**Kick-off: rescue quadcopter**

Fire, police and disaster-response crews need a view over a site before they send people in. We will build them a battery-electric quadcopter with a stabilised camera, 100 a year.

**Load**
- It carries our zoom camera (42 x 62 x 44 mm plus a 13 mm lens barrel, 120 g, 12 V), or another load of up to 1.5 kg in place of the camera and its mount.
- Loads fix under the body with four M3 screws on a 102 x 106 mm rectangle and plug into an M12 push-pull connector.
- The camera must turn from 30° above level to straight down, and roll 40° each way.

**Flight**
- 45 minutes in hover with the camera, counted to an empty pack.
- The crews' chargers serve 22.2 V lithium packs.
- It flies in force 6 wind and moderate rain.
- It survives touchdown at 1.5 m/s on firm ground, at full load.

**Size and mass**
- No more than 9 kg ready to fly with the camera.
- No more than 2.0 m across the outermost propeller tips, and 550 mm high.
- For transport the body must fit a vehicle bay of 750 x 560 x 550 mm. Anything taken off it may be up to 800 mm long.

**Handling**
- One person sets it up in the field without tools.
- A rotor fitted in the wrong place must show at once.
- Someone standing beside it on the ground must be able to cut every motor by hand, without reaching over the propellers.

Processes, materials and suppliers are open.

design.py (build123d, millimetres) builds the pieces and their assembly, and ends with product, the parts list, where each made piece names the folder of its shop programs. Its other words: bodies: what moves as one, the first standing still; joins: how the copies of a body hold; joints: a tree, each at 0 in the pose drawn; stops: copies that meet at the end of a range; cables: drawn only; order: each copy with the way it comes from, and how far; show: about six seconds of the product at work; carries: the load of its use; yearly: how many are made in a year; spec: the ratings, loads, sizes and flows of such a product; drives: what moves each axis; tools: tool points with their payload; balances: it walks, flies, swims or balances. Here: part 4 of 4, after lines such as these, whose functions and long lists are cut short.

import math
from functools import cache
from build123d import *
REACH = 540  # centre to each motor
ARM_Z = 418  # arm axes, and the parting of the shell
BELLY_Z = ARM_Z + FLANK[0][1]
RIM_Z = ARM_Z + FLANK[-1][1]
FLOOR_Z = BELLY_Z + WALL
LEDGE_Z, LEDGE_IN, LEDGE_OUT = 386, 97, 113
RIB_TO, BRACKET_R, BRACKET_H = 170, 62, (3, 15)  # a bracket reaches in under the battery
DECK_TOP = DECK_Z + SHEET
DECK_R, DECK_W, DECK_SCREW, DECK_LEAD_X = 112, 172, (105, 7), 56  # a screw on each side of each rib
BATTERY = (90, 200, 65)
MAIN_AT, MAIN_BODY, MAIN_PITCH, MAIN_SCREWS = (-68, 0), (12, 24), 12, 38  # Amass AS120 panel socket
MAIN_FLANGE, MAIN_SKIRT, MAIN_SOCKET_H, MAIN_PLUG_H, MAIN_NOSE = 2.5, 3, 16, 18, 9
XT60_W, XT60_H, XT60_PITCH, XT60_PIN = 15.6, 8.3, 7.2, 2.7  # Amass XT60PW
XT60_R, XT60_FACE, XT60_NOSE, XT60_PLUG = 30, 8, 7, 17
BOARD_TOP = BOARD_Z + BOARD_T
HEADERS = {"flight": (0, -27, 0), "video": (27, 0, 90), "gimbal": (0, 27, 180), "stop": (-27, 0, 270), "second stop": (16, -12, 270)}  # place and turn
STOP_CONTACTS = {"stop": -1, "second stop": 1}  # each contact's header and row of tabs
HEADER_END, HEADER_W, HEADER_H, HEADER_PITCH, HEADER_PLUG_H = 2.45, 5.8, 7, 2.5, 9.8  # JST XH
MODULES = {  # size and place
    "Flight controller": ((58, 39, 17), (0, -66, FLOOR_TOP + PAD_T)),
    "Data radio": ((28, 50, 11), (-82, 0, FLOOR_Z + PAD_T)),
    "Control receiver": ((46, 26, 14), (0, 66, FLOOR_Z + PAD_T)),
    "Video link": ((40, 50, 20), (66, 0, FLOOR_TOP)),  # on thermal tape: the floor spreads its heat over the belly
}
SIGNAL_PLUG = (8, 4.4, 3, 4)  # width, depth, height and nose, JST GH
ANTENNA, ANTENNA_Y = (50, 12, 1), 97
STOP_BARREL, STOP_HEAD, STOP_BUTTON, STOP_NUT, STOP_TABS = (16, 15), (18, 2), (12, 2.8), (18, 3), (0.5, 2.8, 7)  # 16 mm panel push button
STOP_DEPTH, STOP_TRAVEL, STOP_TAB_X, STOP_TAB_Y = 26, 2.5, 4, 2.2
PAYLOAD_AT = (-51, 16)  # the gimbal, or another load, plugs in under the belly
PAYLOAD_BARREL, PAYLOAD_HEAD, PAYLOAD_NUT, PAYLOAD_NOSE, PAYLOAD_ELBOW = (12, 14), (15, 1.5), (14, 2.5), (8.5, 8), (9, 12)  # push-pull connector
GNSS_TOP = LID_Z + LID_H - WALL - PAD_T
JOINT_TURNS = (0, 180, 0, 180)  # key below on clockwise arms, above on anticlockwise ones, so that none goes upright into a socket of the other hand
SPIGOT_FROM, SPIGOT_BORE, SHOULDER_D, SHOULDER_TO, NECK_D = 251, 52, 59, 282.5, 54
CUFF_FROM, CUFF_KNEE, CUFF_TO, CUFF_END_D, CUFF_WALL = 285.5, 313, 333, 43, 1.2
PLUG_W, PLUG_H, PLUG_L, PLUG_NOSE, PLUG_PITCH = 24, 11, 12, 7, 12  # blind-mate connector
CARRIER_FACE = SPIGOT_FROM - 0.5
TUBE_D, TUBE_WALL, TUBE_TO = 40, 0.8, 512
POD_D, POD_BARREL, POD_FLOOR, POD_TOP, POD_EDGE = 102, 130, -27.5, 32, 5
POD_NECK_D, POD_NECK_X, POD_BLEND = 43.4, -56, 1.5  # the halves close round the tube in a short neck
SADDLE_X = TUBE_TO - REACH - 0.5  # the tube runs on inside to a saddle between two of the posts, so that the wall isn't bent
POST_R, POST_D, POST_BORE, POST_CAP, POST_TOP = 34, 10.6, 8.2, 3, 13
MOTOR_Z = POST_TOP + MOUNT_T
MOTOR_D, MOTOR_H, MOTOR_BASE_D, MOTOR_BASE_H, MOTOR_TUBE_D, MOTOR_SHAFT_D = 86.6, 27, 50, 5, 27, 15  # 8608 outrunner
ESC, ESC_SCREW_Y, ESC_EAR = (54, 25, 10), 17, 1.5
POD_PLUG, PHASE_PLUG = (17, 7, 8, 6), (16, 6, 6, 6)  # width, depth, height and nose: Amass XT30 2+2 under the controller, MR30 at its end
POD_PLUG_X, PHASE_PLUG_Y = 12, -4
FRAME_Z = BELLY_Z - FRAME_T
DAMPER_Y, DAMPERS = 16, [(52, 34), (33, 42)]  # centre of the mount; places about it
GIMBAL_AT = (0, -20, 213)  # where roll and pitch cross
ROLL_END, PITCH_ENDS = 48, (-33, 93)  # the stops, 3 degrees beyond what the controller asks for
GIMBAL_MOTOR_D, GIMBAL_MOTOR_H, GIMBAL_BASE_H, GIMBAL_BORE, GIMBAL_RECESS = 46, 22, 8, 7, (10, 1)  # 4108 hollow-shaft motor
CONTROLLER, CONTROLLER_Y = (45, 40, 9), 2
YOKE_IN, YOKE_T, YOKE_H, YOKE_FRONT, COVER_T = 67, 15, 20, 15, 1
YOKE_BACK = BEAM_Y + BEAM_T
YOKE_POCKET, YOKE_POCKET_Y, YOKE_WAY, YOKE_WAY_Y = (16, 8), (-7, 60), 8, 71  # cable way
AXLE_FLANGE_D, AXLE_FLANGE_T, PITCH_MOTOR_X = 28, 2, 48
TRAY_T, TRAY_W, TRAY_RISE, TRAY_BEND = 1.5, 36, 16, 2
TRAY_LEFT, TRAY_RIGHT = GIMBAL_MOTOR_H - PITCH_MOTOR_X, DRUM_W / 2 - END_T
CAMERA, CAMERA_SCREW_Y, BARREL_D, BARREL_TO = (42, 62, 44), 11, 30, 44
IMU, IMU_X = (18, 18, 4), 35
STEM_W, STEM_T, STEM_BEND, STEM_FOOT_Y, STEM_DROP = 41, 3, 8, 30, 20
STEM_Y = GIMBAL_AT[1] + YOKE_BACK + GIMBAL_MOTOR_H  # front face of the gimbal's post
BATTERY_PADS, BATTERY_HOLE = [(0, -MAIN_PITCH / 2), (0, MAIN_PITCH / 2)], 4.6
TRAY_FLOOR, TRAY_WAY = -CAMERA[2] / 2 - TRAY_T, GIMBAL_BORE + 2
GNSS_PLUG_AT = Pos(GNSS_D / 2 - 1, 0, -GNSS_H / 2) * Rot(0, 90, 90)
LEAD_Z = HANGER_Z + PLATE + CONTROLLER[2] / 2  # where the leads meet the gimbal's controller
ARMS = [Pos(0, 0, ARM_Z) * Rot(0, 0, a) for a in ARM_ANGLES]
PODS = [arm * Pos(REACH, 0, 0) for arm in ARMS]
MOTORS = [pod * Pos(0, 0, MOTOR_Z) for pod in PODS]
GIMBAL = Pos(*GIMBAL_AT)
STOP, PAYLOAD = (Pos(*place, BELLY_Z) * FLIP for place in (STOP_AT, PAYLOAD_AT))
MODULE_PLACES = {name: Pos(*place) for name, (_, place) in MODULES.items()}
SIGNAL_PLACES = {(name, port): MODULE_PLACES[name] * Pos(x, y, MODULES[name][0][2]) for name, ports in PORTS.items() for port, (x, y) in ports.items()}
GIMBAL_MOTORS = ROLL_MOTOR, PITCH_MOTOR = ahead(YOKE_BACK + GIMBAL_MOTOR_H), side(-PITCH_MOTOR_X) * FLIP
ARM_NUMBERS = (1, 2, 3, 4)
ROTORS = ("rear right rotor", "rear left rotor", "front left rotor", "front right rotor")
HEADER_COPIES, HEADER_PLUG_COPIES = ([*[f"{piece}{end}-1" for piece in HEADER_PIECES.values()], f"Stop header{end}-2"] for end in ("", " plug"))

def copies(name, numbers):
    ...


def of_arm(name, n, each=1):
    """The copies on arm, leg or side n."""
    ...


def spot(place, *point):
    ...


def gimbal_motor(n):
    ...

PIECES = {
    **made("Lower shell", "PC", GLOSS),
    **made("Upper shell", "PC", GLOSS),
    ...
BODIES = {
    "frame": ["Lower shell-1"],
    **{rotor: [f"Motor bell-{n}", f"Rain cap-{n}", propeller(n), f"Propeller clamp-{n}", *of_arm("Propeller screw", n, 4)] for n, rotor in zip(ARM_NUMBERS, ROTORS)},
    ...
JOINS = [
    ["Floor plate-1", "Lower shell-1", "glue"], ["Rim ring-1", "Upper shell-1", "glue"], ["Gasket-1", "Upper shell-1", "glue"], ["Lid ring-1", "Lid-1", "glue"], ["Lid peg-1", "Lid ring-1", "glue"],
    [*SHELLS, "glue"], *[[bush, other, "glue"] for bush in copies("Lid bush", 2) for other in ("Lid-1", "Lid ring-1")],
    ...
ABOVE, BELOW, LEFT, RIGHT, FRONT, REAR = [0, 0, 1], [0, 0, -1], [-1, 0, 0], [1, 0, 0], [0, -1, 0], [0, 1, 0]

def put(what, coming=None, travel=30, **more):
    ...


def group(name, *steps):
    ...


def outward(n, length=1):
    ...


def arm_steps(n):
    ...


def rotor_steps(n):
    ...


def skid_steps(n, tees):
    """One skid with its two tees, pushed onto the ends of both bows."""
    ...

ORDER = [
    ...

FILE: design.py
    put("Data radio-1", path=[[0, 0, 25], [10, 0, 0], [0, 0, 120]]),
    group("board", put("Power board-1"), put(copies("Board socket", 4) + HEADER_COPIES, ABOVE, 10)),
    put("@board", ABOVE, 150),
    put(copies("Board screw", 4), ABOVE, 10),
    *[put(f"Board plug-{n}", path=[outward(n, 8), [0, 0, 20], outward(n, -10), [0, 0, 120]]) for n in ARM_NUMBERS],
    put(HEADER_PLUG_COPIES + copies("Signal plug", len(SIGNAL_PLACES)), ABOVE, 150),
    group("deck", put("Deck-1"), put(copies("Socket nut", 2), BELOW, 5), put("Battery pad-1", ABOVE, 5)),
    put("@deck", ABOVE, 100),
    put(copies("Deck screw", 8), ABOVE, 10),
    put("Battery socket-1", ABOVE, 100),
    put(copies("Socket bolt", 2), ABOVE, 15),
    group(
        "landing gear", put(copies("Leg bow", 2)), *skid_steps(1, (1, 2)), *skid_steps(2, (4, 3)), put(copies("Leg clamp", 4), ABOVE, 10), put(copies("Clamp cap", 4), BELOW, 10),
        put(copies("Pinch screw", 8), BELOW, 15), put(copies("Clamp spacer", 8), ABOVE, 5), put("Belly frame-1", ABOVE, 10), put(copies("Clamp bolt", 8), ABOVE, 30), put(copies("Clamp nut", 8), BELOW, 10),
    ),
    put("@landing gear", BELOW, 20),
    put(copies("Frame screw", 4), BELOW, 12),
    group(
        "gimbal mount", put("Hanger plate-1"), put("Gimbal post-1", BELOW, 10), put("Cable bush-1", REAR, 5), put(copies("Post screw", 4), ABOVE, 10), put("Gimbal controller-1", ABOVE, 10),
        put(copies("Roll stop", 2), FRONT, 10), put(copies("Roll stop screw", 2), REAR, 12), put(copies("Damper", 8), ABOVE, 10), put(copies("Damper bar", 2), ABOVE, 10),
        put(copies("Drop pin", 4), ABOVE, 25), put(copies("Drop washer", 4), BELOW, 5), put(copies("Mount spacer", 4), ABOVE, 5),
    ),
    put("@gimbal mount", BELOW, 30),
    put(copies("Mount screw", 4), BELOW, 15),
    put("Payload plug-1", BELOW, 30),
    group("pitch bearing", put("Bearing housing-1"), put(["Bearing outer ring-1", "Bearing inner ring-1"], RIGHT, 10)),
    group("drum", put("Drum-1"), put("Window-1", FRONT, 5), put("Bezel-1", FRONT, 5), put(copies("Bezel screw", 4), FRONT, 10)),
    group("roll drive", put(gimbal_motor(1)), put("Yoke beam-1", FRONT, 10), put("Cable bush-2", FRONT, 20), put(copies("Roll bell screw", 4), FRONT, 25)),
    group(
        "camera head", put(gimbal_motor(2)), put("Stop finger-1", LEFT, 5), put("Pitch axle-1", LEFT, 10), put(copies("Pitch base screw", 4), LEFT, 10),
        put("Camera tray-1", RIGHT, 10), put(copies("Pitch bell screw", 4), RIGHT, 10), put("@pitch bearing", path=[[-5, 0, 0], [0, 0, 40]]), put("Inertial sensor-1", ABOVE, 40),
        put("Camera-1", ABOVE, 50), put(copies("Camera screw", 2), BELOW, 10), put("Right end plate-1", RIGHT, 10), put(copies("Housing screw", 4), RIGHT, 12),
        put("@drum", LEFT, 135), put("Left end plate-1", LEFT, 30), put("Axle seal-1", LEFT, 30), put(of_arm("Drum screw", 1, 6), LEFT, 10), put(of_arm("Drum screw", 2, 6), RIGHT, 10), put("Pitch pin-1", RIGHT, 10),
        put("Yoke arm-1", LEFT, 15), put("@roll drive", REAR, 30), put("Yoke arm-2", RIGHT, 15), put("Corner bush-1", LEFT, 30),
        *[step for n, coming in ((1, LEFT), (2, RIGHT)) for step in (put(f"Yoke cover-{n}", coming, 5), put([*of_arm("Yoke screw", n, 2), f"Cover screw-{n}"], coming, 25))],
        put(copies("Axle set screw", 2), FRONT, 15),
    ),
    put("@camera head", FRONT, 60),
    put(copies("Roll base screw", 4), REAR, 10),
    *[step for n in ARM_NUMBERS for step in arm_steps(n)],
    put("Battery-1", ABOVE, 100),
    put(copies("Battery strap", 2), in_place="threaded"),
    put("Battery plug-1", ABOVE, 20),
    group("lid frame", put("Lid ring-1"), put(copies("Lid bush", 2), ABOVE, 5), put("Lid peg-1", ABOVE, 15)),
    group("lid", put("Lid-1"), put("Warning label-1", ABOVE, 10), put("@lid frame", BELOW, 25), put("Module pad-4", BELOW, 40), put("Satellite receiver-1", BELOW, 40), put("Satellite plug-1", path=[[5, 0, 0], [10, 0, -12], [0, 0, -30]])),
    put("@lid", ABOVE, 30),
    *[step for n in (1, 2) for step in (group(f"lid screw {n}", put(f"Thumb screw-{n}"), put(f"Screw seal-{n}", BELOW, 20)), put(f"@lid screw {n}", ABOVE, 35))],
    *[step for n in ARM_NUMBERS for step in rotor_steps(n)],
]

MAIN_D, ARM_D, PHASE_D, SIGNAL_D, COAX_D = 6, 3.5, 2.5, 2, 1.2  # 8, 14 and 16 AWG silicone wire, multi-core leads, coaxial lead
BEND = 3.4  # least radius, in diameters
CLIMB_R, ROOT_WAY = LEDGE_OUT + 6, ((7, -12), (11, -4))  # the arms' leads rise beside the ribs and pass under the waist ring: power, signal
LOW_RUN, HIGH_RUN = 372, 376  # heights at which small leads cross under the deck
RED, BLACK, GREY, WHITE = "#c0281e rubber", "black rubber", "grey rubber", "white rubber"


def cable(d, finish, *route):
    """A lead from corner to corner, with its bends rounded; a body's name among the corners says what carries the next ones."""
    bodies, points, body = [], [], "frame"
    for item in route:
        if isinstance(item, str):
            body = item
        else:
            bodies.append(body)
            points.append(Vector(item))
    ways = [(b - a).normalized() for a, b in zip(points, points[1:])]
    stations = [(bodies[0], points[0], ways[0])]
    for body, corner, before, after in zip(bodies[1:], points[1:], ways, ways[1:]):
        half = math.radians(before.get_angle(after)) / 2
        stations.append((body, corner - before * BEND * d * math.tan(half), before))
        if half > math.radians(25):
            stations.append((body, corner + (after - before).normalized() * BEND * d * (1 / math.cos(half) - 1), (before + after).normalized()))
        stations.append((body, corner + after * BEND * d * math.tan(half), after))
    stations.append((bodies[-1], points[-1], ways[-1]))
    apart = [now for last, now in zip(stations, stations[1:]) if (now[1] - last[1]).length > 0.05]
    return {"d": d, "finish": finish, "through": [[body, [round(v, 3) for v in point], [round(v, 4) for v in heading]] for body, point, heading in stations[:1] + apart]}


def on_plug(module, port):
    return tuple(spot(SIGNAL_PLACES[module, port], 0, 0, SIGNAL_PLUG[2]))


def on_header(name):
    return *HEADERS[name][:2], BOARD_TOP + HEADER_PLUG_H


def over(point, height):
    return *point[:2], height


def jumper(finish, start, end, height=LOW_RUN, d=SIGNAL_D):
    return cable(d, finish, start, over(start, height), over(end, height), end)


def battery_cables(y, finish):
    x, plug, skirt = MAIN_AT[0], DECK_TOP + MAIN_SOCKET_H + MAIN_PLUG_H, DECK_TOP - MAIN_SKIRT
    top, middle = plug + BEND * MAIN_D + 1, (skirt + BOARD_TOP) / 2
    return [
        cable(MAIN_D, finish, (-BATTERY[0] / 2, y, top), (x, y, top), (x, y, plug)),
        cable(MAIN_D, finish, (x, y, skirt), (x, y, middle), (0, y, middle), (0, y, BOARD_TOP - 0.5)),
    ]


def arm_cables(n):
    """Where the joint is turned over, the pair makes a half twist on each side of it; in the pod the leads lie in loops, so that the drive lifts out to be unplugged."""
    at, in_pod = (lambda *point: spot(ARMS[n - 1], *point)), (lambda *point: spot(PODS[n - 1], *point))
    plug, low, high, under = XT60_R + XT60_FACE + XT60_PLUG, BOARD_TOP + XT60_H / 2 - ARM_Z, HIGH_RUN - ARM_Z, POST_TOP - ESC[2] - POD_PLUG[2]
    back, front, x, bottom, turned = CARRIER_FACE - PLUG_L, SPIGOT_FROM + PLUG_L, POD_PLUG_X, POD_FLOOR + 6, JOINT_TURNS[n - 1] > 0
    leads = []
    for j, finish in ((1, RED), (-1, BLACK)):
        (y, z), side_y, pin = ROOT_WAY[0], j * PLUG_PITCH / 2, j * XT60_PITCH / 2
        contact, twist = (-side_y, (0, 5 * j)) if turned else (side_y, (side_y, 0))
        climb = [at(plug, pin, low), at(CLIMB_R, pin, low), at(CLIMB_R, j * y, z), at(RIB_TO + 5, j * y, z)]
        loop = [(SADDLE_X - 12, side_y, -8), (-x, side_y, -14), (-x, j * POST_R, bottom), (x, j * POST_R, bottom), (x, 4 * j, bottom), (x, 4 * j, under)]
        leads.append(cable(ARM_D, finish, *climb, at(RIB_TO + 30, *twist), at(back - 16, contact, 0), at(back, contact, 0)))
        leads.append(cable(ARM_D, finish, at(front, contact, 0), at(CUFF_TO, contact, 0), at((CUFF_TO + TUBE_TO) / 2, *twist), *[in_pod(*point) for point in loop]))
    outlet, (y, z) = on_plug("Flight controller", f"arm {n}"), ROOT_WAY[1]
    y = math.copysign(y, (ARMS[n - 1].inverse() * Pos(*outlet)).position.Y)
    climb = [outlet, over(outlet, HIGH_RUN), at(LEDGE_IN - 12, y, high), at(CLIMB_R, y, high), at(CLIMB_R, y, z), at(RIB_TO + 5, y, z)]
    loop = [(SADDLE_X - 12, 0, -2), (-10, 14, -4), (38, 14, -7), (38, 0, under - 8), (x, 0, under - 8), (x, 0, under)]
    leads.append(cable(SIGNAL_D, WHITE, *climb, at(RIB_TO + 30, 0, 12), at(back - 16, 0, 0), at(back, 0, 0)))
    leads.append(cable(SIGNAL_D, WHITE, at(front, 0, 0), at(REACH + POD_NECK_X, 0, 0), *[in_pod(*point) for point in loop]))
    start, middle, base_z = ESC[0] / 2 + PHASE_PLUG[2], POST_TOP - ESC[2] / 2, MOTOR_Z + MOTOR_BASE_H / 2
    for y in (PHASE_PLUG_Y - 5, PHASE_PLUG_Y, PHASE_PLUG_Y + 5):  # the phases turn back to the motor's base
        base = math.sqrt(MOTOR_BASE_D**2 / 4 - (y + 14) ** 2)
        leads.append(cable(PHASE_D, BLACK, in_pod(start, y, middle), in_pod(start + 9, y, middle), in_pod(start + 9, y + 14, base_z), in_pod(base, y + 14, base_z)))
    return leads


def satellite_cable():
    """Up through the deck, with a loop that lets the lid be lifted and the lead unplugged."""
    outlet, (x, _, z) = on_plug("Flight controller", "satellite"), spot(Pos(0, 0, GNSS_TOP) * GNSS_PLUG_AT, 0, 0, SIGNAL_PLUG[2])
    loop = [(DECK_LEAD_X, -15, LOW_RUN), (DECK_LEAD_X, -15, RIM_Z - 6), (DECK_LEAD_X, 50, RIM_Z - 6), (DECK_LEAD_X, 50, z - 8), (DECK_LEAD_X - 8, 0, z)]
    return cable(SIGNAL_D, GREY, outlet, over(outlet, LOW_RUN), *loop, (x, 0, z))


def payload_cables(finish, start, j):
    """To the back of the belly's socket, and from its plug to the gimbal's controller."""
    (x, y), z = PAYLOAD_AT, LEAD_Z + j * STACK
    mouth = y - PAYLOAD_ELBOW[1]
    return [
        jumper(finish, start, (x + j * STACK, y, BELLY_Z + PAYLOAD_BARREL[1])),
        cable(SIGNAL_D, finish, (x, mouth, z), (x, mouth - 8.5, z), (-CONTROLLER[0] / 2, mouth - 8.5, z)),
    ]


def down_the_post(x, j):
    """From the gimbal's controller over the post's bend; j stacks the leads."""
    y, z = BEHIND_POST - j, LEAD_Z - j
    return [(x, CONTROLLER_Y + CONTROLLER[1] / 2, z), (x, y - 9, z), (x, y, z - 9), (x, y, z - 30)]


def camera_cable(j, *end):
    """Through the roll motor, the yoke and the pitch axle; j is its height over their axes. Its contacts go into their housings after it is threaded."""
    at = lambda x, y, z=0: spot(GIMBAL, x, y, z + j)
    post, back, pocket = down_the_post(8, j), YOKE_BACK + GIMBAL_MOTOR_H, 3.5 - YOKE_IN - YOKE_T
    rear = back + STEM_T + 8.5 - j
    return cable(
        SIGNAL_D, BLACK, *post, at(8, rear, 40), at(0, rear, 16), at(0, rear), at(0, back - 2), "yoke", at(0, YOKE_BACK + 2), at(0, YOKE_WAY_Y), at(pocket, YOKE_WAY_Y), at(pocket, 0),
        at(-PITCH_MOTOR_X - 2, 0), *[item if isinstance(item, str) else spot(GIMBAL, *item) for item in end],
    )


STACK, CAMERA_GAP, BEHIND_CAMERA = SIGNAL_D + 0.1, -CAMERA[0] / 2 - 1.5, CAMERA[1] / 2 + 7
ROLL_LEAD_Y, BEHIND_POST = STEM_Y - GIMBAL_BASE_H / 2, STEM_Y + STEM_T + 3.4

# Rails
#   22.2 V, 29 A in hover and 98 A at peak: battery, AS120 plug, 8 AWG pair, power board.
#   22.2 V, 24 A to each arm: 40 A fuse and MOSFET switch on the board, XT60, 14 AWG pair, blind-mate connector, pod plug, 40 A speed controller, phase plug, three 16 AWG phases, motor.
#   22.2 V, 1.1 A to the gimbal's motors: 2 A fuse and MOSFET switch on the board, payload socket, gimbal controller.
#   5 V, 1 A of 2, fused converter on the board: flight controller, and through it the radio, receiver and satellite receiver.
#   12 V, 0.75 A of 2, fused converter on the board: video link, and the camera through the payload socket.
# Drivers and inputs
#   Rotors: their speed controllers, commanded by the flight controller over the white pair in each arm; no encoders, no brakes.
#   Roll and pitch motors with their encoders, inertial sensor and camera: the gimbal controller, one multi-core lead each.
#   Stop button: either of its two contacts, joined through diodes on the board, holds the five MOSFETs on. Released, or with both pairs of leads broken, it cuts all six drives, while flight controller, radios and camera stay on.
#   Pack voltage, from a divider on the board, and the state of each stop contact: in the flight controller's supply lead. Motor cut in flight: the control receiver.
CABLES = [
    *[lead for (_, y), finish in zip(BATTERY_PADS, (RED, BLACK)) for lead in battery_cables(y, finish)],
    *[lead for n in ARM_NUMBERS for lead in arm_cables(n)],
    jumper(RED, on_header("flight"), on_plug("Flight controller", "supply")),
    jumper(RED, on_header("video"), on_plug("Video link", "supply")),
    *[
        jumper(finish, tuple(Vector(on_header(name)) + Vector(0, j * HEADER_PITCH / 2)), tuple(spot(STOP, j * STOP_TAB_X, row * STOP_TAB_Y, -STOP_DEPTH - STOP_TABS[2])), HIGH_RUN + 2 * j, COAX_D)
        for name, row in STOP_CONTACTS.items() for j, finish in ((-1, WHITE), (1, BLACK))
    ],
    jumper(GREY, on_plug("Flight controller", "radio"), on_plug("Data radio", "data")),
    jumper(GREY, on_plug("Flight controller", "receiver"), on_plug("Control receiver", "data")),
    *[jumper(BLACK, tuple(spot(MODULE_PLACES["Video link"], -10, j * 20, MODULES["Video link"][0][2])), (20, j * ANTENNA_Y, FLOOR_Z + ANTENNA[2]), d=COAX_D) for j in (-1, 1)],
    satellite_cable(),
    *payload_cables(GREY, on_plug("Flight controller", "gimbal"), -1),
    *payload_cables(RED, on_header("gimbal"), 0),
    *payload_cables(BLACK, on_plug("Video link", "gimbal"), 1),
    cable(SIGNAL_D, BLACK, *down_the_post(0, 0), (0, BEHIND_POST, GIMBAL_AT[2] + 42), (0, ROLL_LEAD_Y, GIMBAL_AT[2] + 28), (0, ROLL_LEAD_Y, GIMBAL_AT[2] + GIMBAL_MOTOR_D / 2)),
    camera_cable(-STACK, (2 - PITCH_MOTOR_X, 0, -STACK - 0.4)),  # pitch motor
    camera_cable(STACK, "camera", (TRAY_LEFT - 2, 0, STACK), (-CAMERA[0] / 2, 0, STACK)),
    camera_cable(0, "camera", (TRAY_LEFT - 6, 0, 0), (CAMERA_GAP, 0, 0), (CAMERA_GAP, BEHIND_CAMERA, 0), (IMU_X, BEHIND_CAMERA, 0), (IMU_X, 0, 0), (IMU_X, 0, TRAY_FLOOR + TRAY_T + IMU[2])),
]

product = {
    "name": "Rescue quadcopter",
    "yearly": 100,
    "pieces": PIECES,
    "bodies": BODIES,
    "joins": JOINS,
    "joints": [
        *[{"name": rotor, "type": "hinge", "on": "frame", "moves": rotor, "at": spot(place, 0, 0, MOTOR_H / 2), "axis": ABOVE} for rotor, place in zip(ROTORS, MOTORS)],
        {"name": "roll", "type": "hinge", "on": "frame", "moves": "yoke", "at": spot(ROLL_MOTOR, 0, 0, GIMBAL_BASE_H), "axis": REAR, "range": [-ROLL_END, ROLL_END]},
        {"name": "pitch", "type": "hinge", "on": "yoke", "moves": "camera", "at": list(GIMBAL_AT), "axis": RIGHT, "range": list(PITCH_ENDS)},
        {"name": "stop", "type": "slide", "on": "frame", "moves": "stop button", "at": spot(STOP, 0, 0, STOP_HEAD[1]), "axis": ABOVE, "range": [0, STOP_TRAVEL]},
    ],
    "stops": [
        *[{"joint": "roll", "at": at, "between": ["Yoke beam-1", stop]} for at, stop in zip((ROLL_END, -ROLL_END), copies("Roll stop", 2))],
        *[{"joint": "pitch", "at": at, "between": ["Drum-1", "Stop finger-1"]} for at in PITCH_ENDS],
    ],
    "drives": [
        # 0.056 N m an ampere at 18 and 24 A; 170 rpm a volt at 22.2 V; hover takes 0.6 N m at 2,000 rpm, and peak torque gives 41 N, over twice the weight
        *[{"joint": rotor, "by": [f"Motor base-{n}", f"Motor bell-{n}"], "rated": 1.0, "peak": 1.3, "speed": 22600} for n, rotor in zip(ARM_NUMBERS, ROTORS)],
        *[{"joint": joint, "by": [f"Gimbal motor base-{n}", f"Gimbal motor bell-{n}"], "rated": 0.12, "peak": 0.2, "speed": 90} for n, joint in ((1, "roll"), (2, "pitch"))],
    ],
    "tools": [{"on": "Belly frame-1", "at": [0, DAMPER_Y, FRAME_Z], "payload_kg": 1.5}],
    "balances": True,
    "carries": [{"on": ["Belly frame-1"], "newtons": 15}],
    "cables": CABLES,
    "order": ORDER,
    "show": [
        {"move": {**{rotor: (-1) ** n * 720 * (k + 1) for n, rotor in zip(ARM_NUMBERS, ROTORS)}, "roll": roll, "pitch": pitch}, "seconds": 1.2, "steady": True}
        for k, (roll, pitch) in enumerate([(0, 40), (0, 90), (35, 45), (-35, 20), (0, 0)])
    ],
    "spec": {"grams": 7100, "volts": 22.2, "watts": 650, "run_hours": 0.75},
}
